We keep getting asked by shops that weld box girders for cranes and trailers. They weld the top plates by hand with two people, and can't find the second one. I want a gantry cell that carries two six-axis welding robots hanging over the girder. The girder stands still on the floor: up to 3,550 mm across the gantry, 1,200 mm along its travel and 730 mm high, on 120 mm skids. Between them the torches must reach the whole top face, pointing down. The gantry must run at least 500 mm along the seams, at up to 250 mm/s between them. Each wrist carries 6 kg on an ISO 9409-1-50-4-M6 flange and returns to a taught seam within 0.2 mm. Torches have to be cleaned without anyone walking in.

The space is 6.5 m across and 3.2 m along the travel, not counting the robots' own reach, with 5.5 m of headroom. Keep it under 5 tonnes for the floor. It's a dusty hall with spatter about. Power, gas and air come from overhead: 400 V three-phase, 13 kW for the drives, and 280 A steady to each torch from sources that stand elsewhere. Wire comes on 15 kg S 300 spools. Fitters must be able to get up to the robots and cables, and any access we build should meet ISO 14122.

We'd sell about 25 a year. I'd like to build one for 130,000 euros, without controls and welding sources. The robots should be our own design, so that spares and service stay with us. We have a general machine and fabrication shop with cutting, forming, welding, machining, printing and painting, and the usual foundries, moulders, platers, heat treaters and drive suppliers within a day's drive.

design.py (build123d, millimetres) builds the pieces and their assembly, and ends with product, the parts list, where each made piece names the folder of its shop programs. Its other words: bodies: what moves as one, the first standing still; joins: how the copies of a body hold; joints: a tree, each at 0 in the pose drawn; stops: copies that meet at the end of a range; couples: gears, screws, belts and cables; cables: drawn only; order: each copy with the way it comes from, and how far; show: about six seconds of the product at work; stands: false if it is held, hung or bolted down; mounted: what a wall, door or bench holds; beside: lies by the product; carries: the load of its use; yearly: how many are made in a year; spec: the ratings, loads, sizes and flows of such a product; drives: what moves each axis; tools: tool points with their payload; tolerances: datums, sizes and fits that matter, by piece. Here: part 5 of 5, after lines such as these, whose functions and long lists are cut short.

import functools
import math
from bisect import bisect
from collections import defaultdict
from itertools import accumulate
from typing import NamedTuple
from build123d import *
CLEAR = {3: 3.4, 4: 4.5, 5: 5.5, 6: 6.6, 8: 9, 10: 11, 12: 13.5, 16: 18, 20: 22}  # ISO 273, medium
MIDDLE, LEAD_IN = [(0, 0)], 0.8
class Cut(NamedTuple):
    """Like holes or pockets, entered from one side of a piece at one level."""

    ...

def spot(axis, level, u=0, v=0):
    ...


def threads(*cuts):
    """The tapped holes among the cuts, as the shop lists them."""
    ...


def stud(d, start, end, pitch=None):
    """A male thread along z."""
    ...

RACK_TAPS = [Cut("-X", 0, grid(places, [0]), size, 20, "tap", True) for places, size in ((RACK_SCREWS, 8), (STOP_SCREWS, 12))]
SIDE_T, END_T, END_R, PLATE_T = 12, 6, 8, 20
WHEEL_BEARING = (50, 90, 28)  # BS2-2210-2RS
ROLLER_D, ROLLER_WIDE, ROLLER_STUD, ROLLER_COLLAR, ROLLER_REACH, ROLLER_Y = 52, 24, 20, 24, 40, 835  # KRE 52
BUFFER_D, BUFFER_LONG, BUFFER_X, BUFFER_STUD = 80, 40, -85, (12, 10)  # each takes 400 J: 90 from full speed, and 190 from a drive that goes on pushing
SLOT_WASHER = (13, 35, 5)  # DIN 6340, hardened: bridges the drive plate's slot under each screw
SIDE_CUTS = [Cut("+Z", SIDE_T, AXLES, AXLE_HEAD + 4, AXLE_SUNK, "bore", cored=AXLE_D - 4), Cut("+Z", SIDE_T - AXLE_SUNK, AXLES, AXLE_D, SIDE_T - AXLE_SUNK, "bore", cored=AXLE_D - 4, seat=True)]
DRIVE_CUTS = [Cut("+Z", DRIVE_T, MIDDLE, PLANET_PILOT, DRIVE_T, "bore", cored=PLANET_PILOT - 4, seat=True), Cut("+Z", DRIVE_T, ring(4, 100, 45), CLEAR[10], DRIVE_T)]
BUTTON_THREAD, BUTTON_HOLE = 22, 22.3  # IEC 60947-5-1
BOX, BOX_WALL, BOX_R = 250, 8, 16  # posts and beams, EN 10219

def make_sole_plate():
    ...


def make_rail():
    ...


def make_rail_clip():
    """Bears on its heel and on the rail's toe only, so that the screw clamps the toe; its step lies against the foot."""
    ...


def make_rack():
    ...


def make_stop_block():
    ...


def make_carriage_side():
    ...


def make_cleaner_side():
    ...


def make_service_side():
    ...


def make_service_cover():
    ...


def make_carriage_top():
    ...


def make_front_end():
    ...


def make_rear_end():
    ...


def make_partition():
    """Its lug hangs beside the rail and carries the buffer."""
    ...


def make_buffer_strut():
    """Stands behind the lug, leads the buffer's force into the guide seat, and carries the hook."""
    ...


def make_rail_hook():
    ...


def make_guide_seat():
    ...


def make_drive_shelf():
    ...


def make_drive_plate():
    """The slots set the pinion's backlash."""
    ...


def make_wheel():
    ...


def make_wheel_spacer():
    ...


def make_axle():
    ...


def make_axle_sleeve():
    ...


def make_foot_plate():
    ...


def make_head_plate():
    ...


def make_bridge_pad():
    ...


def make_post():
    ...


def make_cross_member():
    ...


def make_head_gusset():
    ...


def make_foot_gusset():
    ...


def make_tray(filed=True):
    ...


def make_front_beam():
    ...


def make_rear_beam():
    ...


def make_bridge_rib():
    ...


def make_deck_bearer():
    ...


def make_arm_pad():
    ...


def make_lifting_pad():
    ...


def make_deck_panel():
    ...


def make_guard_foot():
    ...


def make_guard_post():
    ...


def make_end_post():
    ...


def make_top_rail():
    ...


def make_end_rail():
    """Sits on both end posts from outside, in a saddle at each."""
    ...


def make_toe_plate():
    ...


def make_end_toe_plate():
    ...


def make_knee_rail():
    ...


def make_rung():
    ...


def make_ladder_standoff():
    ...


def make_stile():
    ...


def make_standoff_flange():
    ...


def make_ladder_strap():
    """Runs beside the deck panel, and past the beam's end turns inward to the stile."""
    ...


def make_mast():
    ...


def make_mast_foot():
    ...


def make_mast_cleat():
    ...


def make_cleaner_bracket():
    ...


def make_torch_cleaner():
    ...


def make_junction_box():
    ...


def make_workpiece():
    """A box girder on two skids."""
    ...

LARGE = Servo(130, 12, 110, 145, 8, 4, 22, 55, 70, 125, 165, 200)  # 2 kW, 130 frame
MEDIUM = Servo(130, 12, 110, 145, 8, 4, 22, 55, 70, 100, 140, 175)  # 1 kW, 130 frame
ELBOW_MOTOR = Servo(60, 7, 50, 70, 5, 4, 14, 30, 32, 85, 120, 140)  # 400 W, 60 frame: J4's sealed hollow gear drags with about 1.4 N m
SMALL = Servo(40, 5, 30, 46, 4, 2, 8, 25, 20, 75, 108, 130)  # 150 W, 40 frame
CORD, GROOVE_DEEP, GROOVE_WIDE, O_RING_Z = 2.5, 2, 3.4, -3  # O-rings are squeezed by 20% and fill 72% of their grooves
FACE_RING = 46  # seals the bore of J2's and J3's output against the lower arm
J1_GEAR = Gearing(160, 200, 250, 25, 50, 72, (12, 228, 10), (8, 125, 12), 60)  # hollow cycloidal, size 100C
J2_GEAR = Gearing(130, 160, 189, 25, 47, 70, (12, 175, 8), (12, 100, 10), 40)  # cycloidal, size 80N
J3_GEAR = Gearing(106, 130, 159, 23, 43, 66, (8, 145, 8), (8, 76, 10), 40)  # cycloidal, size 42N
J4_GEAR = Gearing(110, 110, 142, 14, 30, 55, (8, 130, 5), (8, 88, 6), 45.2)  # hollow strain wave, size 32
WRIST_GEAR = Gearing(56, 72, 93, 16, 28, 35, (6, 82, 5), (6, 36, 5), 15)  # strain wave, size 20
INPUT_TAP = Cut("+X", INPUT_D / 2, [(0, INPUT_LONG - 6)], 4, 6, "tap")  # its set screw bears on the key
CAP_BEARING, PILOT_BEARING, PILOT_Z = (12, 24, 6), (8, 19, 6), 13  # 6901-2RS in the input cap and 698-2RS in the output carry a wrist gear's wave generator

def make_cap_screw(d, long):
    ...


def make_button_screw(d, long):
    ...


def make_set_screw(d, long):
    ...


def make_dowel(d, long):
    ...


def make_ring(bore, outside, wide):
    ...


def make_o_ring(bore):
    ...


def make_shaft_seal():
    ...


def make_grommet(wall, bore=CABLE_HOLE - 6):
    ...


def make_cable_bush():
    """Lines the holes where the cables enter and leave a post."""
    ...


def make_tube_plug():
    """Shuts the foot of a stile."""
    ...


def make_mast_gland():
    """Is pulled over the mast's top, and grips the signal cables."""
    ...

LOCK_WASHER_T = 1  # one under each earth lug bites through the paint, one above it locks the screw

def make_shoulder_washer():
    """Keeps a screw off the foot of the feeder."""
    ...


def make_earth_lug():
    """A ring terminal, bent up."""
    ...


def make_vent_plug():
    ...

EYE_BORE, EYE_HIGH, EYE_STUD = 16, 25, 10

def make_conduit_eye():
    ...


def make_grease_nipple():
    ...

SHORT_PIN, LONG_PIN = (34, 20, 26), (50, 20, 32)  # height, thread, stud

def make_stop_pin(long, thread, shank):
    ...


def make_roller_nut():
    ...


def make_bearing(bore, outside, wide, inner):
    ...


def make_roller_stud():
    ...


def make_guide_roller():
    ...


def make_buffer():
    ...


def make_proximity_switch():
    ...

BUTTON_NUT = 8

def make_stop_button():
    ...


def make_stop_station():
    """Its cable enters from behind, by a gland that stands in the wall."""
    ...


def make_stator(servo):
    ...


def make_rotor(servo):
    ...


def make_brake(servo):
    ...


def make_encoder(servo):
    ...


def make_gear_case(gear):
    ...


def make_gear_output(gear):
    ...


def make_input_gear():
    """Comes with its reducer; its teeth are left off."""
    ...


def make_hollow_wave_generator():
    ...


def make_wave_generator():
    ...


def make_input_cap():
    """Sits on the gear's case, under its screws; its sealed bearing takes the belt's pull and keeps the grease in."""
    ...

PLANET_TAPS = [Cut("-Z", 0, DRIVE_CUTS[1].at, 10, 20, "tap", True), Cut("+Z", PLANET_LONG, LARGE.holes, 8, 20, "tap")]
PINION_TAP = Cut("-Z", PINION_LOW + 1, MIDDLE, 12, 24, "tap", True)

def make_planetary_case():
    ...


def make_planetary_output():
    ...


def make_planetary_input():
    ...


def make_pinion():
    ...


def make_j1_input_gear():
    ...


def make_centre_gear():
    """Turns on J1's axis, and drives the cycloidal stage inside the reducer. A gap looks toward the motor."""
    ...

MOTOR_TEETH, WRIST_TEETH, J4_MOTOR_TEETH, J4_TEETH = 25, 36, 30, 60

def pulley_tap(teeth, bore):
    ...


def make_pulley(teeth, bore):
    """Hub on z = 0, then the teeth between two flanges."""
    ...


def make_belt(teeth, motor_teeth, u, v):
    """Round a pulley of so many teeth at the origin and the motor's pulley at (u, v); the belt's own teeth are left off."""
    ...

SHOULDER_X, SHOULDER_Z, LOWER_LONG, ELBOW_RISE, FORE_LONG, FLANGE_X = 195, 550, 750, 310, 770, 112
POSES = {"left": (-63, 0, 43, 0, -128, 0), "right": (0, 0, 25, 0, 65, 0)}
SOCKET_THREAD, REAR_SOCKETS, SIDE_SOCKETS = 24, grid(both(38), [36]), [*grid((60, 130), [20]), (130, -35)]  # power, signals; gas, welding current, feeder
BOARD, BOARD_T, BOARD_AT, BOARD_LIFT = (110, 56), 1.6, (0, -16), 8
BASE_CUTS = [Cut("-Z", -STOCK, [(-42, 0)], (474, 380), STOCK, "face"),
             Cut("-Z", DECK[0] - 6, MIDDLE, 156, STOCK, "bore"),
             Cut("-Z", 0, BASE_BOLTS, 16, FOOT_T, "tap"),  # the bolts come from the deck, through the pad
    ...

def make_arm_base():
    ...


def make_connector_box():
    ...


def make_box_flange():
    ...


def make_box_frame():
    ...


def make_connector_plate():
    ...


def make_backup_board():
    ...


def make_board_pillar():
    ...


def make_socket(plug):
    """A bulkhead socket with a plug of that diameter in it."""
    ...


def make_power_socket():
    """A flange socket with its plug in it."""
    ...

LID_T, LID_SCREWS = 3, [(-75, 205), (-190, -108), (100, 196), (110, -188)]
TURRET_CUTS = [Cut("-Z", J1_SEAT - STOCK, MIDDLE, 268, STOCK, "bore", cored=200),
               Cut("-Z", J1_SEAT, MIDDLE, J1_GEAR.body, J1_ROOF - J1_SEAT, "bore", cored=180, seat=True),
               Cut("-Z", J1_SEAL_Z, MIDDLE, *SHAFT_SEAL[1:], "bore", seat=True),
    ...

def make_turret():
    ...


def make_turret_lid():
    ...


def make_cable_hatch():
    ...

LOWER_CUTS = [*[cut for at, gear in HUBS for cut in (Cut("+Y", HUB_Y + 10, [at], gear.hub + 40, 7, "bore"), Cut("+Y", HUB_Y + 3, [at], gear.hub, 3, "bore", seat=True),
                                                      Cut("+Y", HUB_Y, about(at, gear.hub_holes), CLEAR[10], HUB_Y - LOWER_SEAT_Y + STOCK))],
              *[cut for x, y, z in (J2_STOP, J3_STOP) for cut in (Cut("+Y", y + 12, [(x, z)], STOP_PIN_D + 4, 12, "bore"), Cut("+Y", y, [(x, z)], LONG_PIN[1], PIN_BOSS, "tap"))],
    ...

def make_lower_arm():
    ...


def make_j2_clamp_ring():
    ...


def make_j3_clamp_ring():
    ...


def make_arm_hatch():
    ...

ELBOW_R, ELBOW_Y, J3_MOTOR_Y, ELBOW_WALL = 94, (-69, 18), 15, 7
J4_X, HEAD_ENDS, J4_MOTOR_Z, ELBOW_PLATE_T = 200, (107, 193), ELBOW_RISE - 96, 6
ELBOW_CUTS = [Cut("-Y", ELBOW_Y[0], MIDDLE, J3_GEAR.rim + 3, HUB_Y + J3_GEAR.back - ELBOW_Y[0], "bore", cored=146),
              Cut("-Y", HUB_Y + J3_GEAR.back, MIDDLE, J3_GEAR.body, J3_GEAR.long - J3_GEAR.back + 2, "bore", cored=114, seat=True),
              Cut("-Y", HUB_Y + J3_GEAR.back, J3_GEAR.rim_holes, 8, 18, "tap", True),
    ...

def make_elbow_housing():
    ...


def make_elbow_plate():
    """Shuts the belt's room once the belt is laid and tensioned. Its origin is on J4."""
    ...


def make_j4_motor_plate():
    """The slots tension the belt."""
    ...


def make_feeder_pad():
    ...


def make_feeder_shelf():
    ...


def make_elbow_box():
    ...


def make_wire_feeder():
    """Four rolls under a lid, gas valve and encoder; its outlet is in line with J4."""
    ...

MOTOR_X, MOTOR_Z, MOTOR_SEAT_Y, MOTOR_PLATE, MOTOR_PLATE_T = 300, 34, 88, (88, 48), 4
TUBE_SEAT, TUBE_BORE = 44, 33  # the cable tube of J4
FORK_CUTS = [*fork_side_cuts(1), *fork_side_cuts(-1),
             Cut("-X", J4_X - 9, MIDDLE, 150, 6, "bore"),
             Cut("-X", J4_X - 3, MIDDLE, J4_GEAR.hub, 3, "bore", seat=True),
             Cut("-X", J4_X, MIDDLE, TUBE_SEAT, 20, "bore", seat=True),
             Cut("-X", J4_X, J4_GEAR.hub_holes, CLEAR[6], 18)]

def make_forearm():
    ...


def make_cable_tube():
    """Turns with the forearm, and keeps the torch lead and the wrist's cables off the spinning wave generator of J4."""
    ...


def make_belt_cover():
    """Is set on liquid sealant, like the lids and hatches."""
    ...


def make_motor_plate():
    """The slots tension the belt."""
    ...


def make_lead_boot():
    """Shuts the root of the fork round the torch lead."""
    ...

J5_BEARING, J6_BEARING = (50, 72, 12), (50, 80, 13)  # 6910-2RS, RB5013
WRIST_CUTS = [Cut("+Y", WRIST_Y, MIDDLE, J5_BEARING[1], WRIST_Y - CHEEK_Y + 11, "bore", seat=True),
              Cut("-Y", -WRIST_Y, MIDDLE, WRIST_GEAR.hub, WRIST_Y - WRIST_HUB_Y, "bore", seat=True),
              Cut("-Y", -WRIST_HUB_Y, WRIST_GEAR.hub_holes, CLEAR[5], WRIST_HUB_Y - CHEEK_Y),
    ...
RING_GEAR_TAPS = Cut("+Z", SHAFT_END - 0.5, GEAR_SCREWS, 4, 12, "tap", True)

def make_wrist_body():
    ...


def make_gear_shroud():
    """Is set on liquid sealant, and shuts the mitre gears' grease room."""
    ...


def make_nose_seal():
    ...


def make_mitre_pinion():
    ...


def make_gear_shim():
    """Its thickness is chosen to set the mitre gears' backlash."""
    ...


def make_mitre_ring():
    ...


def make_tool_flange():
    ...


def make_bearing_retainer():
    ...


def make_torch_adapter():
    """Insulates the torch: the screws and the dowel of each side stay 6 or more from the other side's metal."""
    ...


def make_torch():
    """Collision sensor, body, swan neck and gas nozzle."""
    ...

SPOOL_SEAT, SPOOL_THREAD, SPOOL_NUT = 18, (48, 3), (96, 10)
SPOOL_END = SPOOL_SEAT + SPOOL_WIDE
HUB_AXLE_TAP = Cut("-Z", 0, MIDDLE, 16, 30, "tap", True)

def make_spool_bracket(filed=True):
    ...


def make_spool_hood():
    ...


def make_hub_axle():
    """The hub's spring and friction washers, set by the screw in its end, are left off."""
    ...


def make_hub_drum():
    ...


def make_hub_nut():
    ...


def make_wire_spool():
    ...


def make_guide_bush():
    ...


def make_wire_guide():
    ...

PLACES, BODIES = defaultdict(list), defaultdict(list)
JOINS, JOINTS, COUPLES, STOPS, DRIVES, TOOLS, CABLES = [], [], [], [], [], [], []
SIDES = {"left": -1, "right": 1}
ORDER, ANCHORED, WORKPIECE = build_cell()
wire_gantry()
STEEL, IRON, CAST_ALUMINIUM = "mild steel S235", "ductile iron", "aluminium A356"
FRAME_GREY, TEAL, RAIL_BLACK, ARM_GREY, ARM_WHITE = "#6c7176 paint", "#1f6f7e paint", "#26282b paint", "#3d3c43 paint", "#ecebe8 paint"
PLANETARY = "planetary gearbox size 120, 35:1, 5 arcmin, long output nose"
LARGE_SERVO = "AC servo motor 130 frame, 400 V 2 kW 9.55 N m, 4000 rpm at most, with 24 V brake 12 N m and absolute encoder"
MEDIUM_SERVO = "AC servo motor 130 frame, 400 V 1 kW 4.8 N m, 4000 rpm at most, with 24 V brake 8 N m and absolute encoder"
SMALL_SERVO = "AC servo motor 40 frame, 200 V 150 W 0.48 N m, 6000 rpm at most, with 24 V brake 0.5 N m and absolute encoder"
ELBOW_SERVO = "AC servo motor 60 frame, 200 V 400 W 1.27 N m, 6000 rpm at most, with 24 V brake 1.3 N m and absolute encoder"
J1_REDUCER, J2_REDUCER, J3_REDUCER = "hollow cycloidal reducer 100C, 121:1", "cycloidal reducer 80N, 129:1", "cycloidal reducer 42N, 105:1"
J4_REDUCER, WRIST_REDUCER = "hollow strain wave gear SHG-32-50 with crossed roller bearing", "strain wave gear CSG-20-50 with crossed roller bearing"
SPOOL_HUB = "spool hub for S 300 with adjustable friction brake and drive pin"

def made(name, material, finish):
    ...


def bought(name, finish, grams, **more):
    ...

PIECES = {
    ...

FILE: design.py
    "Guard post": made("Guard post", STEEL, RAIL_BLACK),
    "End post": made("End post", STEEL, RAIL_BLACK),
    "Knee rail": made("Knee rail", STEEL, RAIL_BLACK),
    "Top rail": made("Top rail", STEEL, RAIL_BLACK),
    "End rail": made("End rail", STEEL, RAIL_BLACK),
    "Toe plate": made("Toe plate", STEEL, RAIL_BLACK),
    "End toe plate": made("End toe plate", STEEL, RAIL_BLACK),
    "Stile": made("Stile", STEEL, RAIL_BLACK),
    "Rung": made("Rung", STEEL, RAIL_BLACK),
    "Ladder standoff": made("Ladder standoff", STEEL, RAIL_BLACK),
    "Standoff flange": made("Standoff flange", STEEL, RAIL_BLACK),
    "Ladder strap": made("Ladder strap", STEEL, RAIL_BLACK),
    "Mast": made("Mast", STEEL, RAIL_BLACK),
    "Mast foot": made("Mast foot", STEEL, RAIL_BLACK),
    "Mast cleat": made("Mast cleat", STEEL, RAIL_BLACK),
    "Cleaner bracket": made("Cleaner bracket", STEEL, FRAME_GREY),
    "Arm base": made("Arm base", IRON, "#b5b0b6 paint"),
    "Connector box": made("Connector box", STEEL, ARM_GREY),
    "Box flange": made("Box flange", STEEL, ARM_GREY),
    "Box frame": made("Box frame", STEEL, ARM_GREY),
    "Connector plate": made("Connector plate", STEEL, ARM_GREY),
    "Backup board": made("Backup board", "FR4", "green plastic"),
    "Turret": made("Turret", IRON, ARM_GREY),
    "Turret lid": made("Turret lid", STEEL, ARM_GREY),
    "Cable hatch": made("Cable hatch", "PA12", "#6d6a63 plastic"),
    "Lower arm": made("Lower arm", CAST_ALUMINIUM, ARM_WHITE),
    "J2 clamp ring": made("J2 clamp ring", "structural steel S355", "blackened steel"),
    "J3 clamp ring": made("J3 clamp ring", "structural steel S355", "blackened steel"),
    "Arm hatch": made("Arm hatch", "aluminium 5052-H32", ARM_WHITE),
    "Elbow housing": made("Elbow housing", CAST_ALUMINIUM, ARM_GREY),
    "Elbow plate": made("Elbow plate", STEEL, "#8d949b paint"),
    "J4 motor plate": made("J4 motor plate", STEEL, "zinc steel"),
    "Feeder shelf": made("Feeder shelf", STEEL, ARM_GREY),
    "Feeder pad": made("Feeder pad", "acetal (POM)", "black plastic"),
    "Forearm": made("Forearm", CAST_ALUMINIUM, ARM_GREY),
    "Cable tube": made("Cable tube", "aluminium 6061-T6", "aluminium"),
    "Belt cover": made("Belt cover", CAST_ALUMINIUM, "#66646c paint"),
    "Motor plate": made("Motor plate", STEEL, "zinc steel"),
    "Input cap": made("Input cap", "aluminium 6061-T6", "aluminium"),
    "Wrist body": made("Wrist body", "aluminium 6061-T6", ARM_GREY),
    "Gear shim": made("Gear shim", "stainless steel 304", "stainless steel"),
    "Gear shroud": made("Gear shroud", "PA12", "black plastic"),
    "Tool flange": made("Tool flange", "alloy steel 42CrMo4", "blackened steel"),
    "Bearing retainer": made("Bearing retainer", STEEL, "blackened steel"),
    "Torch adapter": made("Torch adapter", "phenolic laminate", "black plastic"),
    "Spool bracket": made("Spool bracket", STEEL, ARM_GREY),
    "Spool hood": made("Spool hood", "aluminium 3003-H14", ARM_WHITE),
    "Guide bush": made("Guide bush", "acetal (POM)", "white plastic"),
    "Rail": bought("rail 50 kg/m GB 2585, 2400 long, planed and drilled", "#d9d6da paint", 122000),
    "Rail clip": bought("rail clip for 50 kg/m rail, M12", "blackened steel", 480),
    "Rack": bought("rack module 3, 30 x 39 x 1550, hardened and ground", "blackened steel", 13000, threads=threads(*RACK_TAPS)),
    "Pinion": bought("pinion module 3, 30 teeth, bore 32 with keyway, hardened and ground", "steel", 1500),
    "Pinion washer": bought("shaft end washer 44 x 13.5 x 4", "blackened steel", 43),
    "Slot washer": bought("hardened washer DIN 6340 for M12, 13 x 35 x 5", "blackened steel", 33),
    "Planetary case": bought(PLANETARY, "steel", 5200, threads=threads(*PLANET_TAPS)),
    "Planetary output": bought(PLANETARY, "steel", 2300, threads=threads(PINION_TAP)),
    "Planetary input": bought(PLANETARY, "steel", 500),
    "Large motor stator": bought(LARGE_SERVO, "black paint", 5600),
    "Large motor rotor": bought(LARGE_SERVO, "steel", 2300),
    "Large motor brake": bought(LARGE_SERVO, "black paint", 1400),
    "Large motor encoder": bought(LARGE_SERVO, "#5a5058 plastic", 400),
    "Medium motor stator": bought(MEDIUM_SERVO, "black paint", 4300),
    "Medium motor rotor": bought(MEDIUM_SERVO, "steel", 1700),
    "Medium motor brake": bought(MEDIUM_SERVO, "black paint", 1300),
    "Medium motor encoder": bought(MEDIUM_SERVO, "#5a5058 plastic", 400),
    "Elbow motor stator": bought(ELBOW_SERVO, "black paint", 950),
    "Elbow motor rotor": bought(ELBOW_SERVO, "steel", 370),
    "Elbow motor brake": bought(ELBOW_SERVO, "black paint", 400),
    "Elbow motor encoder": bought(ELBOW_SERVO, "#5a5058 plastic", 80),
    "Small motor stator": bought(SMALL_SERVO, "black paint", 420),
    "Small motor rotor": bought(SMALL_SERVO, "steel", 150),
    "Small motor brake": bought(SMALL_SERVO, "black paint", 180),
    "Small motor encoder": bought(SMALL_SERVO, "#5a5058 plastic", 50),
    "J1 reducer case": bought(J1_REDUCER, "blackened steel", 8200),
    "J1 reducer output": bought(J1_REDUCER, "steel", 8600, threads=threads(J1_GEAR.taps)),
    "J1 centre gear": bought(J1_REDUCER, "steel", 2400),
    "J1 reducer input": bought(J1_REDUCER, "steel", 290, threads=threads(INPUT_TAP)),
    "J2 reducer case": bought(J2_REDUCER, "blackened steel", 3600),
    "J2 reducer output": bought(J2_REDUCER, "steel", 5400, threads=threads(J2_GEAR.taps)),
    "J2 reducer input": bought(J2_REDUCER, "steel", 230, threads=threads(INPUT_TAP)),
    "J3 reducer case": bought(J3_REDUCER, "blackened steel", 2500),
    "J3 reducer output": bought(J3_REDUCER, "steel", 3500, threads=threads(J3_GEAR.taps)),
    "J3 reducer input": bought(J3_REDUCER, "steel", 230, threads=threads(INPUT_TAP)),
    "J4 reducer case": bought(J4_REDUCER, "blackened steel", 1000),
    "J4 reducer output": bought(J4_REDUCER, "steel", 1500, threads=threads(J4_GEAR.taps)),
    "Wrist reducer case": bought(WRIST_REDUCER, "blackened steel", 480),
    "Wrist reducer output": bought(WRIST_REDUCER, "steel", 400, threads=threads(WRIST_GEAR.taps)),
    "J4 wave generator": bought(J4_REDUCER, "steel", 650),
    "Wrist wave generator": bought(WRIST_REDUCER, "steel", 100),
    "Wheel bearing inner ring": bought("sealed spherical roller bearing BS2-2210-2RS, 50 x 90 x 28", "steel", 330),
    "Wheel bearing outer ring": bought("sealed spherical roller bearing BS2-2210-2RS, 50 x 90 x 28", "steel", 370),
    "J5 bearing inner ring": bought("ball bearing 6910-2RS, 50 x 72 x 12", "steel", 65),
    "J5 bearing outer ring": bought("ball bearing 6910-2RS, 50 x 72 x 12", "steel", 65),
    "J6 bearing inner ring": bought("crossed roller bearing RB5013-UU, 50 x 80 x 13", "steel", 130),
    "J6 bearing outer ring": bought("crossed roller bearing RB5013-UU, 50 x 80 x 13", "steel", 140),
    "Pilot bearing inner ring": bought("ball bearing 698-2RS, 8 x 19 x 6", "steel", 3.6),
    "Pilot bearing outer ring": bought("ball bearing 698-2RS, 8 x 19 x 6", "steel", 3.6),
    "Cap bearing inner ring": bought("ball bearing 6901-2RS, 12 x 24 x 6", "steel", 5.5),
    "Cap bearing outer ring": bought("ball bearing 6901-2RS, 12 x 24 x 6", "steel", 5.5),
    "Roller stud": bought("cam follower KRE 52 PP, eccentric stud M20 x 1.5", "steel", 220, threads=stud(ROLLER_STUD, PLATE_T - 1, ROLLER_REACH, 1.5)),
    "Guide roller": bought("cam follower KRE 52 PP, eccentric stud M20 x 1.5", "blackened steel", 240),
    "Roller nut": bought("thin nut ISO 8675 M20 x 1.5, thread lock", "blackened steel", 35, threads=threads(Cut("+Z", 10, MIDDLE, ROLLER_STUD, 10, "tap", fine=1.5))),
    "Buffer": bought("cellular polyurethane buffer 80 x 40 with stud M12, 400 J, 31 kN", "black rubber", 330, threads=stud(BUFFER_STUD[0], 0, -BUFFER_STUD[1])),
    "Home switch": bought("inductive switch M18 x 1, 24 V, 8 mm range", "nickel", 110, threads=stud(18, 0, -PLATE_T, 1)),
    "Limit switch": bought("inductive safety switch M18 x 1, 24 V, 8 mm range, two outputs that open on metal", "nickel", 110, threads=stud(18, 0, -PLATE_T, 1)),
    "Stop button": bought("emergency stop button 22 mm, two NC contacts, 24 V", "red plastic", 70, threads=stud(BUTTON_THREAD, -2, -END_T - BUTTON_NUT, 1.5)),
    "Stop station": bought("emergency stop station 72 x 72, two NC contacts, 24 V, IP65", "red plastic", 220),
    "Button nut": bought("locking ring M22 x 1.5 for a push button", "black plastic", 4, threads=threads(Cut("+Z", BUTTON_NUT, MIDDLE, BUTTON_THREAD, BUTTON_NUT, "tap", fine=1.5))),
    "Small motor pulley": bought("timing pulley 3GT, 25 teeth, bore 8 with keyway", "aluminium", 20, threads=threads(pulley_tap(MOTOR_TEETH, SMALL.shaft))),
    "Elbow motor pulley": bought("timing pulley 3GT, 30 teeth, bore 14 with keyway", "aluminium", 22, threads=threads(pulley_tap(J4_MOTOR_TEETH, ELBOW_MOTOR.shaft))),
    "Wrist pulley": bought("timing pulley 3GT, 36 teeth, bore 12", "aluminium", 40, threads=threads(pulley_tap(WRIST_TEETH, 12))),
    "J4 pulley": bought("timing pulley 3GT, 60 teeth, bore 45", "aluminium", 48, threads=threads(pulley_tap(J4_TEETH, 45))),
    "J4 belt": bought("timing belt 3GT, 3 mm pitch, 9 wide, 330 long", "black rubber", 8, material="rubber CR"),
    "Wrist belt": bought("timing belt 3GT, 3 mm pitch, 9 wide, 1035 long", "black rubber", 25, material="rubber CR"),
    "Mitre pinion": bought("mitre gear module 2, 32 teeth, hardened and lapped, hub 50", "steel", 390),
    "Mitre ring gear": bought("mitre gear module 2, 32 teeth, hardened and lapped, bore 26", "steel", 780, threads=threads(RING_GEAR_TAPS)),
    "Motor O-ring": bought("O-ring 105 x 2.5 NBR 70", "black rubber", 2, material="rubber NBR"),
    "J1 O-ring": bought("O-ring 195 x 2.5 NBR 70", "black rubber", 4, material="rubber NBR"),
    "J2 O-ring": bought("O-ring 155 x 2.5 NBR 70", "black rubber", 3, material="rubber NBR"),
    "J3 O-ring": bought("O-ring 125 x 2.5 NBR 70", "black rubber", 2, material="rubber NBR"),
    "Face O-ring": bought("O-ring 46 x 2.5 NBR 70", "black rubber", 1, material="rubber NBR"),
    "Shaft seal": bought("radial shaft seal DIN 3760 A 68 x 85 x 8 NBR", "black rubber", 25, material="rubber NBR"),
    "Nose seal": bought("radial shaft seal 30 x 37 x 4 NBR", "black rubber", 2, material="rubber NBR"),
    "Lid grip": bought("split cable grip for a 50 mm hole in a 3 mm wall, bundle 35", "black rubber", 14, material="rubber CR"),
    "Neck grip": bought("split cable grip for a 50 mm hole in a 7 mm wall, bundle 35", "black rubber", 14, material="rubber CR"),
    "Cable bush": bought("slit rubber bush 50 x 44 x 40", "black rubber", 30, material="rubber CR"),
    "Earth lug": bought("ring terminal M6 for 6 mm2, bent 90 degrees", "copper", 4),
    "Lock washer": bought("toothed lock washer for M6, 6.4 x 10 x 1", "zinc steel", 0.4),
    "Shoulder washer": bought("insulating shoulder washer for M6, 14 x 8.8 x 7.5", "black plastic", 0.6, material="PA6-GF30"),
    "Vent plug": bought("screw plug M6 with sealing ring", "zinc steel", 3, threads=stud(6, 0, -6)),
    "Conduit eye": bought("eye screw M8, thread lock", "zinc steel", 30, threads=stud(8, 0, -EYE_STUD)),
    "Lid grommet": bought("cable grommet for a 50 mm hole in 3 mm sheet", "black rubber", 8, material="rubber CR"),
    "Plate grommet": bought("cable grommet for a 50 mm hole in 6 mm sheet, bore 32", "black rubber", 14, material="rubber CR"),
    "Beam grommet": bought("cable grommet for a 50 mm hole in 8 mm sheet", "black rubber", 8, material="rubber CR"),
    "Tube plug": bought("rubber tube plug 42 x 3", "black rubber", 22, material="rubber EPDM"),
    "Mast gland": bought("rubber gland for tube 50 and a bundle of 34", "black rubber", 35, material="rubber EPDM"),
    "Grease nipple": bought("grease nipple DIN 71412 A M6", "zinc steel", 3, threads=stud(6, 0, -5.5)),
    "Short stop pin": bought("steel stop pin M20 with polyurethane buffer sleeve, 36 x 34, thread lock", "black plastic", 240, material="alloy steel 42CrMo4", threads=stud(SHORT_PIN[1], 0, -SHORT_PIN[2])),
    "Long stop pin": bought("steel stop pin M20 with polyurethane buffer sleeve, 36 x 50, thread lock", "black plastic", 340, material="alloy steel 42CrMo4", threads=stud(LONG_PIN[1], 0, -LONG_PIN[2])),
    "Lead boot": bought("diaphragm grommet 104 mm", "black rubber", 45, material="rubber CR"),
    "Power socket": bought("keyed flange socket with plug MIL-DTL-5015 36-9, 500 V, 31 poles: 17 of 23 A or more and 14 of 13 A, IP67", "nickel", 420),
    "Signal socket": bought("keyed bulkhead socket with plug, 17 poles, screened, M24 x 1.5, IP67", "nickel", 110, threads=stud(SOCKET_THREAD, 0, -8, 1.5)),
    "Feeder socket": bought("keyed bulkhead socket with plug, 12 poles, 150 V 7 A, M24 x 1.5, IP67", "nickel", 100, threads=stud(SOCKET_THREAD, 0, -8, 1.5)),
    "Welding socket": bought("insulated twist-lock welding socket with plug, 400 A, M24 x 1.5", "black plastic", 190, threads=stud(SOCKET_THREAD, 0, -8, 1.5)),
    "Gas coupling": bought("bulkhead quick coupling for 8 mm gas hose, M24 x 1.5", "brass", 90, threads=stud(SOCKET_THREAD, 0, -8, 1.5)),
    "Board pillar": bought("hexagon pillar M3 x 8, male and female", "brass", 2, threads=stud(3, 0, -5) + threads(Cut("+Z", BOARD_LIFT, MIDDLE, 3, 6, "tap"))),
    "Elbow box": bought("distribution box with keyed plugs for four servo motors, IP67", "black plastic", 420),
    "Torch": bought("robot MIG torch 500 A, 22 degree neck, with collision sensor and rotary connection", "black plastic", 2100),
    "Wire feeder": bought("four-roll wire feeder 42 V 100 W with encoder and 24 V gas valve", "#8f8d88 paint", 4200),
    "Wire spool": bought("spool S 300 with 15 kg of 1.2 mm wire", "#55505a plastic", 15700),
    "Hub axle": bought(SPOOL_HUB, "zinc steel", 780, threads=threads(HUB_AXLE_TAP)),
    "Hub drum": bought(SPOOL_HUB, "black plastic", 270, material="PA6-GF30", threads=stud(SPOOL_THREAD[0], SPOOL_END - 5, SPOOL_END + SPOOL_NUT[1] + 1, SPOOL_THREAD[1])),
    "Hub nut": bought("hand nut M48 x 3 of a spool hub", "#3d3c43 plastic", 60, threads=threads(Cut("+Z", SPOOL_NUT[1], MIDDLE, SPOOL_THREAD[0], SPOOL_NUT[1], "tap", fine=SPOOL_THREAD[1]))),
    "Wire guide": bought("wire conduit inlet M10", "brass", 60, threads=stud(10, 0, -10)),
    "Torch cleaner": bought("pneumatic torch cleaning station with wire cutter, 24 V", "white paint", 14000),
    "Junction box": bought("terminal box 375 x 100 x 65, IP65", "#8d949b paint", 2600),
    "Workpiece": bought("tack-welded box girder, the work", "white paint", 760000, prop=True),
    "Button screw M4x8, thread lock": {"bought": "ISO7380 M4x8"},
    "Button screw M6x12, thread lock": {"bought": "ISO7380 M6x12"},
    "Button screw M6x16, thread lock": {"bought": "ISO7380 M6x16"},
    "Button screw M8x12, thread lock": {"bought": "ISO7380 M8x12"},
    "Button screw M8x30, thread lock": {"bought": "ISO7380 M8x30"},
    "Dowel 6x16": {"bought": "ISO2338 6x16"},
    "Dowel 12x28": {"bought": "ISO2338 12x28"},
    "Dowel 16x28": {"bought": "ISO2338 16x28"},
    "Dowel 16x35": {"bought": "ISO2338 16x35"},
    "Screw M3x6": {"bought": "ISO4762 M3x6"},
    "Screw M4x10, thread lock": {"bought": "ISO4762 M4x10"},
    "Screw M4x12, thread lock": {"bought": "ISO4762 M4x12"},
    "Screw M4x20, thread lock": {"bought": "ISO4762 M4x20"},
    "Screw M4x40, thread lock": {"bought": "ISO4762 M4x40"},
    "Screw M5x12, thread lock": {"bought": "ISO4762 M5x12"},
    "Screw M5x16, thread lock": {"bought": "ISO4762 M5x16"},
    "Screw M5x22, thread lock": {"bought": "ISO4762 M5x22"},
    "Screw M5x25, thread lock": {"bought": "ISO4762 M5x25"},
    "Screw M5x35, thread lock": {"bought": "ISO4762 M5x35"},
    "Screw M6x10": {"bought": "ISO4762 M6x10"},
    "Screw M6x16, thread lock": {"bought": "ISO4762 M6x16"},
    "Screw M6x20, thread lock": {"bought": "ISO4762 M6x20"},
    "Screw M6x30, thread lock": {"bought": "ISO4762 M6x30"},
    "Screw M8x16, thread lock": {"bought": "ISO4762 M8x16"},
    "Screw M8x20, thread lock": {"bought": "ISO4762 M8x20"},
    "Screw M8x25, thread lock": {"bought": "ISO4762 M8x25"},
    "Screw M8x35, thread lock": {"bought": "ISO4762 M8x35"},
    "Screw M10x25, thread lock": {"bought": "ISO4762 M10x25"},
    "Screw M10x30, thread lock": {"bought": "ISO4762 M10x30"},
    "Screw M10x40, thread lock": {"bought": "ISO4762 M10x40"},
    "Screw M10x45, thread lock": {"bought": "ISO4762 M10x45"},
    "Screw M12x25, thread lock": {"bought": "ISO4762 M12x25"},
    "Screw M12x35, thread lock": {"bought": "ISO4762 M12x35"},
    "Screw M12x40, thread lock": {"bought": "ISO4762 M12x40"},
    "Screw M12x50, thread lock": {"bought": "ISO4762 M12x50"},
    "Screw M12x150, thread lock": {"bought": "ISO4762 M12x150"},
    "Screw M16x35, thread lock": {"bought": "ISO4762 M16x35"},
    "Screw M16x45, thread lock": {"bought": "ISO4762 M16x45"},
    "Screw M20x40, thread lock": {"bought": "ISO4762 M20x40"},
    "Set screw M4x5, thread lock": {"bought": "ISO4026 M4x5"},
    "Set screw M4x10, thread lock": {"bought": "ISO4026 M4x10"},
}


def copies(name, piece):
    return [place * piece for place in PLACES[name]]


if __name__ == "__main__":
    assembly = Compound(children=[
        *copies("Sole plate", make_sole_plate()),  # Sole plate
        *copies("Stop block", make_stop_block()),  # Stop block
        *copies("Carriage side", make_carriage_side()),  # Carriage side
        *copies("Cleaner side", make_cleaner_side()),  # Cleaner side
        *copies("Service side", make_service_side()),  # Service side
        *copies("Service cover", make_service_cover()),  # Service cover
        *copies("Buffer strut", make_buffer_strut()),  # Buffer strut
        *copies("Rail hook", make_rail_hook()),  # Rail hook
        *copies("Carriage top", make_carriage_top()),  # Carriage top
        *copies("Front end", make_front_end()),  # Front end
        *copies("Rear end", make_rear_end()),  # Rear end
        *copies("Partition", make_partition()),  # Partition
        *copies("Guide seat", make_guide_seat()),  # Guide seat
        *copies("Drive shelf", make_drive_shelf()),  # Drive shelf
        *copies("Drive plate", make_drive_plate()),  # Drive plate
        *copies("Wheel", make_wheel()),  # Wheel
        *copies("Wheel spacer", make_wheel_spacer()),  # Wheel spacer
        *copies("Axle", make_axle()),  # Axle
        *copies("Axle sleeve", make_axle_sleeve()),  # Axle sleeve
        *copies("Foot plate", make_foot_plate()),  # Foot plate
        *copies("Post", make_post()),  # Post
        *copies("Cross member", make_cross_member()),  # Cross member
        *copies("Head plate", make_head_plate()),  # Head plate

        *copies("Foot gusset", make_foot_gusset()),  # Foot gusset
        *copies("Head gusset", make_head_gusset()),  # Head gusset
        *copies("Tray", make_tray()),  # Tray
        *copies("Front beam", make_front_beam()),  # Front beam
        *copies("Rear beam", make_rear_beam()),  # Rear beam
        *copies("Bridge rib", make_bridge_rib()),  # Bridge rib
        *copies("Deck bearer", make_deck_bearer()),  # Deck bearer
        *copies("Bridge pad", make_bridge_pad()),  # Bridge pad
        *copies("Arm pad", make_arm_pad()),  # Arm pad
        *copies("Lifting pad", make_lifting_pad()),  # Lifting pad
        *copies("Deck panel", make_deck_panel()),  # Deck panel
        *copies("Guard foot", make_guard_foot()),  # Guard foot
        *copies("Guard post", make_guard_post()),  # Guard post
        *copies("End post", make_end_post()),  # End post
        *copies("Knee rail", make_knee_rail()),  # Knee rail
        *copies("Top rail", make_top_rail()),  # Top rail
        *copies("End rail", make_end_rail()),  # End rail
        *copies("Toe plate", make_toe_plate()),  # Toe plate
        *copies("End toe plate", make_end_toe_plate()),  # End toe plate
        *copies("Stile", make_stile()),  # Stile
        *copies("Rung", make_rung()),  # Rung
        *copies("Ladder standoff", make_ladder_standoff()),  # Ladder standoff
        *copies("Standoff flange", make_standoff_flange()),  # Standoff flange
        *copies("Ladder strap", make_ladder_strap()),  # Ladder strap
        *copies("Mast", make_mast()),  # Mast
        *copies("Mast foot", make_mast_foot()),  # Mast foot
        *copies("Mast cleat", make_mast_cleat()),  # Mast cleat
        *copies("Cleaner bracket", make_cleaner_bracket()),  # Cleaner bracket
        *copies("Arm base", make_arm_base()),  # Arm base
        *copies("Connector box", make_connector_box()),  # Connector box
        *copies("Box flange", make_box_flange()),  # Box flange
        *copies("Box frame", make_box_frame()),  # Box frame
        *copies("Connector plate", make_connector_plate()),  # Connector plate
        *copies("Backup board", make_backup_board()),  # Backup board
        *copies("Turret", make_turret()),  # Turret
        *copies("Turret lid", make_turret_lid()),  # Turret lid
        *copies("Cable hatch", make_cable_hatch()),  # Cable hatch
        *copies("Lower arm", make_lower_arm()),  # Lower arm
        *copies("J2 clamp ring", make_j2_clamp_ring()),  # J2 clamp ring
        *copies("J3 clamp ring", make_j3_clamp_ring()),  # J3 clamp ring
        *copies("Arm hatch", make_arm_hatch()),  # Arm hatch
        *copies("Elbow housing", make_elbow_housing()),  # Elbow housing
        *copies("Elbow plate", make_elbow_plate()),  # Elbow plate
        *copies("J4 motor plate", make_j4_motor_plate()),  # J4 motor plate
        *copies("Feeder shelf", make_feeder_shelf()),  # Feeder shelf
        *copies("Feeder pad", make_feeder_pad()),  # Feeder pad
        *copies("Forearm", make_forearm()),  # Forearm
        *copies("Cable tube", make_cable_tube()),  # Cable tube
        *copies("Belt cover", make_belt_cover()),  # Belt cover
        *copies("Motor plate", make_motor_plate()),  # Motor plate
        *copies("Input cap", make_input_cap()),  # Input cap
        *copies("Wrist body", make_wrist_body()),  # Wrist body
        *copies("Gear shim", make_gear_shim()),  # Gear shim
        *copies("Gear shroud", make_gear_shroud()),  # Gear shroud
        *copies("Tool flange", make_tool_flange()),  # Tool flange
        *copies("Bearing retainer", make_bearing_retainer()),  # Bearing retainer
        *copies("Torch adapter", make_torch_adapter()),  # Torch adapter
        *copies("Spool bracket", make_spool_bracket()),  # Spool bracket
        *copies("Spool hood", make_spool_hood()),  # Spool hood
        *copies("Guide bush", make_guide_bush()),  # Guide bush
        *copies("Rail", make_rail()),  # Rail
        *copies("Rail clip", make_rail_clip()),  # Rail clip
        *copies("Rack", make_rack()),  # Rack
        *copies("Pinion", make_pinion()),  # Pinion
        *copies("Pinion washer", make_ring(CLEAR[12], 44, 4)),  # Pinion washer
        *copies("Slot washer", make_ring(*SLOT_WASHER)),  # Slot washer
        *copies("Planetary case", make_planetary_case()),  # Planetary case
        *copies("Planetary output", make_planetary_output()),  # Planetary output
        *copies("Planetary input", make_planetary_input()),  # Planetary input
        *copies("Large motor stator", make_stator(LARGE)),  # Large motor stator
        *copies("Large motor rotor", make_rotor(LARGE)),  # Large motor rotor
        *copies("Large motor brake", make_brake(LARGE)),  # Large motor brake
        *copies("Large motor encoder", make_encoder(LARGE)),  # Large motor encoder
        *copies("Medium motor stator", make_stator(MEDIUM)),  # Medium motor stator
        *copies("Medium motor rotor", make_rotor(MEDIUM)),  # Medium motor rotor
        *copies("Medium motor brake", make_brake(MEDIUM)),  # Medium motor brake
        *copies("Medium motor encoder", make_encoder(MEDIUM)),  # Medium motor encoder
        *copies("Elbow motor stator", make_stator(ELBOW_MOTOR)),  # Elbow motor stator
        *copies("Elbow motor rotor", make_rotor(ELBOW_MOTOR)),  # Elbow motor rotor
        *copies("Elbow motor brake", make_brake(ELBOW_MOTOR)),  # Elbow motor brake
        *copies("Elbow motor encoder", make_encoder(ELBOW_MOTOR)),  # Elbow motor encoder
        *copies("Small motor stator", make_stator(SMALL)),  # Small motor stator
        *copies("Small motor rotor", make_rotor(SMALL)),  # Small motor rotor
        *copies("Small motor brake", make_brake(SMALL)),  # Small motor brake
        *copies("Small motor encoder", make_encoder(SMALL)),  # Small motor encoder
        *copies("J1 reducer case", make_gear_case(J1_GEAR)),  # J1 reducer case
        *copies("J1 reducer output", make_gear_output(J1_GEAR)),  # J1 reducer output
        *copies("J1 centre gear", make_centre_gear()),  # J1 centre gear
        *copies("J1 reducer input", make_j1_input_gear()),  # J1 reducer input
        *copies("J2 reducer case", make_gear_case(J2_GEAR)),  # J2 reducer case
        *copies("J2 reducer output", make_gear_output(J2_GEAR)),  # J2 reducer output
        *copies("J2 reducer input", make_input_gear()),  # J2 reducer input
        *copies("J3 reducer case", make_gear_case(J3_GEAR)),  # J3 reducer case
        *copies("J3 reducer output", make_gear_output(J3_GEAR)),  # J3 reducer output
        *copies("J3 reducer input", make_input_gear()),  # J3 reducer input
        *copies("J4 reducer case", make_gear_case(J4_GEAR)),  # J4 reducer case
        *copies("J4 reducer output", make_gear_output(J4_GEAR)),  # J4 reducer output
        *copies("Wrist reducer case", make_gear_case(WRIST_GEAR)),  # Wrist reducer case
        *copies("Wrist reducer output", make_gear_output(WRIST_GEAR)),  # Wrist reducer output
        *copies("J4 wave generator", make_hollow_wave_generator()),  # J4 wave generator
        *copies("Wrist wave generator", make_wave_generator()),  # Wrist wave generator
        *copies("Wheel bearing inner ring", make_bearing(*WHEEL_BEARING, True)),  # Wheel bearing inner ring
        *copies("Wheel bearing outer ring", make_bearing(*WHEEL_BEARING, False)),  # Wheel bearing outer ring
        *copies("J5 bearing inner ring", make_bearing(*J5_BEARING, True)),  # J5 bearing inner ring
        *copies("J5 bearing outer ring", make_bearing(*J5_BEARING, False)),  # J5 bearing outer ring
        *copies("J6 bearing inner ring", make_bearing(*J6_BEARING, True)),  # J6 bearing inner ring
        *copies("J6 bearing outer ring", make_bearing(*J6_BEARING, False)),  # J6 bearing outer ring
        *copies("Pilot bearing inner ring", make_bearing(*PILOT_BEARING, True)),  # Pilot bearing inner ring
        *copies("Pilot bearing outer ring", make_bearing(*PILOT_BEARING, False)),  # Pilot bearing outer ring
        *copies("Cap bearing inner ring", make_bearing(*CAP_BEARING, True)),  # Cap bearing inner ring
        *copies("Cap bearing outer ring", make_bearing(*CAP_BEARING, False)),  # Cap bearing outer ring
        *copies("Roller stud", make_roller_stud()),  # Roller stud
        *copies("Guide roller", make_guide_roller()),  # Guide roller
        *copies("Roller nut", make_roller_nut()),  # Roller nut
        *copies("Buffer", make_buffer()),  # Buffer
        *copies("Home switch", make_proximity_switch()),  # Home switch
        *copies("Limit switch", make_proximity_switch()),  # Limit switch
        *copies("Stop button", make_stop_button()),  # Stop button
        *copies("Stop station", make_stop_station()),  # Stop station
        *copies("Button nut", make_ring(BUTTON_THREAD, 30, BUTTON_NUT)),  # Button nut
        *copies("Small motor pulley", make_pulley(MOTOR_TEETH, SMALL.shaft)),  # Small motor pulley
        *copies("Elbow motor pulley", make_pulley(J4_MOTOR_TEETH, ELBOW_MOTOR.shaft)),  # Elbow motor pulley
        *copies("Wrist pulley", make_pulley(WRIST_TEETH, 12)),  # Wrist pulley
        *copies("J4 pulley", make_pulley(J4_TEETH, 45)),  # J4 pulley
        *copies("J4 belt", make_belt(J4_TEETH, J4_MOTOR_TEETH, 0, J4_MOTOR_Z - ELBOW_RISE)),  # J4 belt
        *copies("Wrist belt", make_belt(WRIST_TEETH, MOTOR_TEETH, MOTOR_X - FORE_LONG, MOTOR_Z)),  # Wrist belt
        *copies("Mitre pinion", make_mitre_pinion()),  # Mitre pinion
        *copies("Mitre ring gear", make_mitre_ring()),  # Mitre ring gear
        *copies("Motor O-ring", make_o_ring(LARGE.pilot - 2 * GROOVE_DEEP)),  # Motor O-ring
        *copies("J1 O-ring", make_o_ring(J1_GEAR.body - 2 * GROOVE_DEEP)),  # J1 O-ring
        *copies("J2 O-ring", make_o_ring(J2_GEAR.body - 2 * GROOVE_DEEP)),  # J2 O-ring
        *copies("J3 O-ring", make_o_ring(J3_GEAR.body - 2 * GROOVE_DEEP)),  # J3 O-ring
        *copies("Face O-ring", make_o_ring(FACE_RING)),  # Face O-ring
        *copies("Shaft seal", make_shaft_seal()),  # Shaft seal
        *copies("Nose seal", make_nose_seal()),  # Nose seal
        *copies("Lid grip", make_grommet(LID_T, 38)),  # Lid grip
        *copies("Neck grip", make_grommet(ELBOW_WALL, 38)),  # Neck grip
        *copies("Cable bush", make_cable_bush()),  # Cable bush
        *copies("Earth lug", make_earth_lug()),  # Earth lug
        *copies("Lock washer", make_ring(6.4, 10, LOCK_WASHER_T)),  # Lock washer
        *copies("Shoulder washer", make_shoulder_washer()),  # Shoulder washer
        *copies("Vent plug", make_vent_plug()),  # Vent plug
        *copies("Conduit eye", make_conduit_eye()),  # Conduit eye
        *copies("Lid grommet", make_grommet(LID_T)),  # Lid grommet
        *copies("Plate grommet", make_grommet(ELBOW_PLATE_T, TUBE_BORE - 1)),  # Plate grommet
        *copies("Beam grommet", make_grommet(BOX_WALL)),  # Beam grommet
        *copies("Tube plug", make_tube_plug()),  # Tube plug
        *copies("Mast gland", make_mast_gland()),  # Mast gland
        *copies("Grease nipple", make_grease_nipple()),  # Grease nipple
        *copies("Short stop pin", make_stop_pin(*SHORT_PIN)),  # Short stop pin
        *copies("Long stop pin", make_stop_pin(*LONG_PIN)),  # Long stop pin
        *copies("Lead boot", make_lead_boot()),  # Lead boot
        *copies("Power socket", make_power_socket()),  # Power socket
        *copies("Signal socket", make_socket(34)),  # Signal socket
        *copies("Feeder socket", make_socket(30)),  # Feeder socket
        *copies("Welding socket", make_socket(36)),  # Welding socket
        *copies("Gas coupling", make_socket(28)),  # Gas coupling
        *copies("Board pillar", make_board_pillar()),  # Board pillar
        *copies("Elbow box", make_elbow_box()),  # Elbow box
        *copies("Torch", make_torch()),  # Torch
        *copies("Wire feeder", make_wire_feeder()),  # Wire feeder
        *copies("Wire spool", make_wire_spool()),  # Wire spool
        *copies("Hub axle", make_hub_axle()),  # Hub axle
        *copies("Hub drum", make_hub_drum()),  # Hub drum
        *copies("Hub nut", make_hub_nut()),  # Hub nut
        *copies("Wire guide", make_wire_guide()),  # Wire guide
        *copies("Torch cleaner", make_torch_cleaner()),  # Torch cleaner
        *copies("Junction box", make_junction_box()),  # Junction box
        *copies("Workpiece", make_workpiece()),  # Workpiece
        *copies("Button screw M4x8, thread lock", make_button_screw(4, 8)),  # Button screw M4x8, thread lock
        *copies("Button screw M6x12, thread lock", make_button_screw(6, 12)),  # Button screw M6x12, thread lock
        *copies("Button screw M6x16, thread lock", make_button_screw(6, 16)),  # Button screw M6x16, thread lock
        *copies("Button screw M8x12, thread lock", make_button_screw(8, 12)),  # Button screw M8x12, thread lock
        *copies("Button screw M8x30, thread lock", make_button_screw(8, 30)),  # Button screw M8x30, thread lock
        *copies("Dowel 6x16", make_dowel(6, 16)),  # Dowel 6x16
        *copies("Dowel 12x28", make_dowel(12, 28)),  # Dowel 12x28
        *copies("Dowel 16x28", make_dowel(16, 28)),  # Dowel 16x28
        *copies("Dowel 16x35", make_dowel(16, 35)),  # Dowel 16x35
        *copies("Screw M3x6", make_cap_screw(3, 6)),  # Screw M3x6
        *copies("Screw M4x10, thread lock", make_cap_screw(4, 10)),  # Screw M4x10, thread lock
        *copies("Screw M4x12, thread lock", make_cap_screw(4, 12)),  # Screw M4x12, thread lock
        *copies("Screw M4x20, thread lock", make_cap_screw(4, 20)),  # Screw M4x20, thread lock
        *copies("Screw M4x40, thread lock", make_cap_screw(4, 40)),  # Screw M4x40, thread lock
        *copies("Screw M5x12, thread lock", make_cap_screw(5, 12)),  # Screw M5x12, thread lock
        *copies("Screw M5x16, thread lock", make_cap_screw(5, 16)),  # Screw M5x16, thread lock
        *copies("Screw M5x22, thread lock", make_cap_screw(5, 22)),  # Screw M5x22, thread lock
        *copies("Screw M5x25, thread lock", make_cap_screw(5, 25)),  # Screw M5x25, thread lock
        *copies("Screw M5x35, thread lock", make_cap_screw(5, 35)),  # Screw M5x35, thread lock
        *copies("Screw M6x10", make_cap_screw(6, 10)),  # Screw M6x10
        *copies("Screw M6x16, thread lock", make_cap_screw(6, 16)),  # Screw M6x16, thread lock
        *copies("Screw M6x20, thread lock", make_cap_screw(6, 20)),  # Screw M6x20, thread lock
        *copies("Screw M6x30, thread lock", make_cap_screw(6, 30)),  # Screw M6x30, thread lock
        *copies("Screw M8x16, thread lock", make_cap_screw(8, 16)),  # Screw M8x16, thread lock
        *copies("Screw M8x20, thread lock", make_cap_screw(8, 20)),  # Screw M8x20, thread lock
        *copies("Screw M8x25, thread lock", make_cap_screw(8, 25)),  # Screw M8x25, thread lock
        *copies("Screw M8x35, thread lock", make_cap_screw(8, 35)),  # Screw M8x35, thread lock
        *copies("Screw M10x25, thread lock", make_cap_screw(10, 25)),  # Screw M10x25, thread lock
        *copies("Screw M10x30, thread lock", make_cap_screw(10, 30)),  # Screw M10x30, thread lock
        *copies("Screw M10x40, thread lock", make_cap_screw(10, 40)),  # Screw M10x40, thread lock
        *copies("Screw M10x45, thread lock", make_cap_screw(10, 45)),  # Screw M10x45, thread lock
        *copies("Screw M12x25, thread lock", make_cap_screw(12, 25)),  # Screw M12x25, thread lock
        *copies("Screw M12x35, thread lock", make_cap_screw(12, 35)),  # Screw M12x35, thread lock
        *copies("Screw M12x40, thread lock", make_cap_screw(12, 40)),  # Screw M12x40, thread lock
        *copies("Screw M12x50, thread lock", make_cap_screw(12, 50)),  # Screw M12x50, thread lock
        *copies("Screw M12x150, thread lock", make_cap_screw(12, 150)),  # Screw M12x150, thread lock
        *copies("Screw M16x35, thread lock", make_cap_screw(16, 35)),  # Screw M16x35, thread lock
        *copies("Screw M16x45, thread lock", make_cap_screw(16, 45)),  # Screw M16x45, thread lock
        *copies("Screw M20x40, thread lock", make_cap_screw(20, 40)),  # Screw M20x40, thread lock
        *copies("Set screw M4x5, thread lock", make_set_screw(4, 5)),  # Set screw M4x5, thread lock
        *copies("Set screw M4x10, thread lock", make_set_screw(4, 10)),  # Set screw M4x10, thread lock
    ])


def both_arms(*angles):
    return {f"{hand} J{k + 1}": angle * (side if k in (0, 3, 5) else 1) - POSES[hand][k] for hand, side in SIDES.items() for k, angle in enumerate(angles)}


ABOVE, ON_SEAM = both_arms(-20, -45, 55, 35, -70, 60), both_arms(-30, -60, 57, 0, -87, 0)
SHOW = [{"move": ABOVE | {"travel": -280}, "seconds": 1.8},
        {"move": ON_SEAM, "seconds": 0.8},
        {"move": {"travel": 280, "left spool": 240, "right spool": 240}, "seconds": 2.2, "steady": True},
        {"move": ABOVE, "seconds": 0.6},
        {"move": {f"{hand} J{axis}": 0 for hand in SIDES for axis in range(1, 7)} | {"travel": 0}, "seconds": 1.5}]

SEATED = {"Carriage side": SIDE_CUTS, "Cleaner side": SIDE_CUTS, "Service side": SIDE_CUTS, "Drive plate": DRIVE_CUTS, "Arm base": BASE_CUTS, "Turret": TURRET_CUTS, "Lower arm": LOWER_CUTS, "Elbow housing": ELBOW_CUTS, "Forearm": FORK_CUTS, "Wrist body": WRIST_CUTS}


def held_sizes(cuts):
    """The bores that centre an axle, a bearing, a reducer or a motor."""
    return {"general": "ISO 2768-mK", "features": [{"at": spot(cut.side[1], (cut.level + cut.floor) / 2, *place), "d": cut.size, "size": "H7", "ra": 1.6} for cut in cuts if cut.seat for place in cut.at]}


product = {
    "name": "Rail-travelling welding gantry robot with two hanging six-axis arms",
    "yearly": 25,
    "pieces": PIECES,
    "bodies": BODIES,
    "joins": JOINS,
    "joints": JOINTS,
    "stops": STOPS,
    "couples": COUPLES,
    "drives": DRIVES,
    "tools": TOOLS,
    # Supply: the controller and both welding sources stand off the gantry, with the main switch, the fuses of each rail and the earth bar; their cables come from overhead.
    #   In the mast, 28% full: 2 x 10 and 2 x 8 mm of encoders, 2 x 7 mm of feeders, 10 mm of 26 cores to the junction box, and earth.
    #   Behind it, 9 mm apart in free air: 2 x 16 and 2 x 12 mm of servo power, both welding cables, and four hoses.
    # Earth: 6 mm2 by the junction box to the frame's earth screw, and a core in each power cable to its motor and to each arm's earth screw.
    # Servo power, from the controller's 14 amplifiers; an arm's 16 mm cable has 31 cores, with earth and the phases of J1 to J3 on poles of 23 A or more:
    #   400 V, 6 A rated and 18 A peak: both travel motors (12 mm cable, cores of 1.5 mm2) and J2 (9 mm, 1 mm2)
    #   400 V, 3 A rated and 9 A peak: J1 (9 mm, 0.75 mm2) and J3 (14 mm harness of 21 cores to the elbow's box, then 9 mm, 0.75 mm2)
    #   200 V, 2.8 A rated and 8.4 A peak: J4 (the same harness, then 6 mm, 0.5 mm2); 1.5 A and 4.5 A: J5 and J6 (6 mm each, 0.34 mm2)
    # Brakes: 24 V, 8 A from the controller's safety module, one output for each motor, in its power cable; they shut without power.
    # Encoders: 5 V, 0.6 A an arm from the amplifiers, by the signal socket (16 of 17 poles) and the backup board with its 1.5 A fuse (J1 and J2: 6 mm;
    #   J3 to J6: 10 mm harness, then 5 or 6 mm); the board's 3.6 V cell keeps their counts, behind 100 ohms and a diode. The travel encoders have an 8 mm cable each.
    # Sensors: 24 V, 2 A from the controller; the home switches (5 mm) and both cleaners (5 mm each) go to its inputs by the junction box.
    # Stop circuit: five buttons with two NC contacts and four limit switches with two outputs (5 mm each) go by the junction box to the safety module,
    #   which drops the amplifiers' contactors, the brake outputs and both arcs. The cell's fence and its door switches, in the same circuit, belong to the site.
    # Welding: 40 V an arm from its source, 280 A steady and 370 A at 35% duty (16 mm, 70 mm2), to the feeder and on by the 18 mm torch lead; the return is clamped to the work.
    #   Wire, feeder and torch are insulated from the arm by the plastic spool and hub, guide bush, conduit, feeder pad, shoulder washers and torch adapter.
    # Feeder: by its own socket (10 of 12 poles) and 7 mm cable: motor 42 V 2.5 A, gas valve 24 V, encoder, and the collision sensor, whose pair goes on in the torch lead.
    # Shielding gas, and each cleaner's air at 6 bar: 8 mm hoses.
    "cables": CABLES,
    "order": ORDER,
    "show": SHOW,
    "tolerances": {name: held_sizes(cuts) for name, cuts in SEATED.items()} | {"together": [["Carriage top", "Foot plate"], ["Head plate", "Bridge pad"]]},
    "stands": False,
    "mounted": ANCHORED,
    "beside": [WORKPIECE],  # the girder stands on the floor between the rails by its own weight
    "carries": [{"on": ["Deck panel-3"], "newtons": 2000}, {"on": ["Rung-3"], "newtons": 1500}, {"on": ["Top rail-1"], "newtons": 300, "way": [0, -1, 0]}],  # the loads of ISO 14122; the ladder still lacks its head and a fall arrester
    "spec": {"grams": 4400000,
             "volts": 400, "watts": 13000,  # the 14 servo motors; the welding sources have a supply of their own
             "mates": [["Tool flange-1", "PCD 50"], ["Tool flange-2", "PCD 50"]]},
}
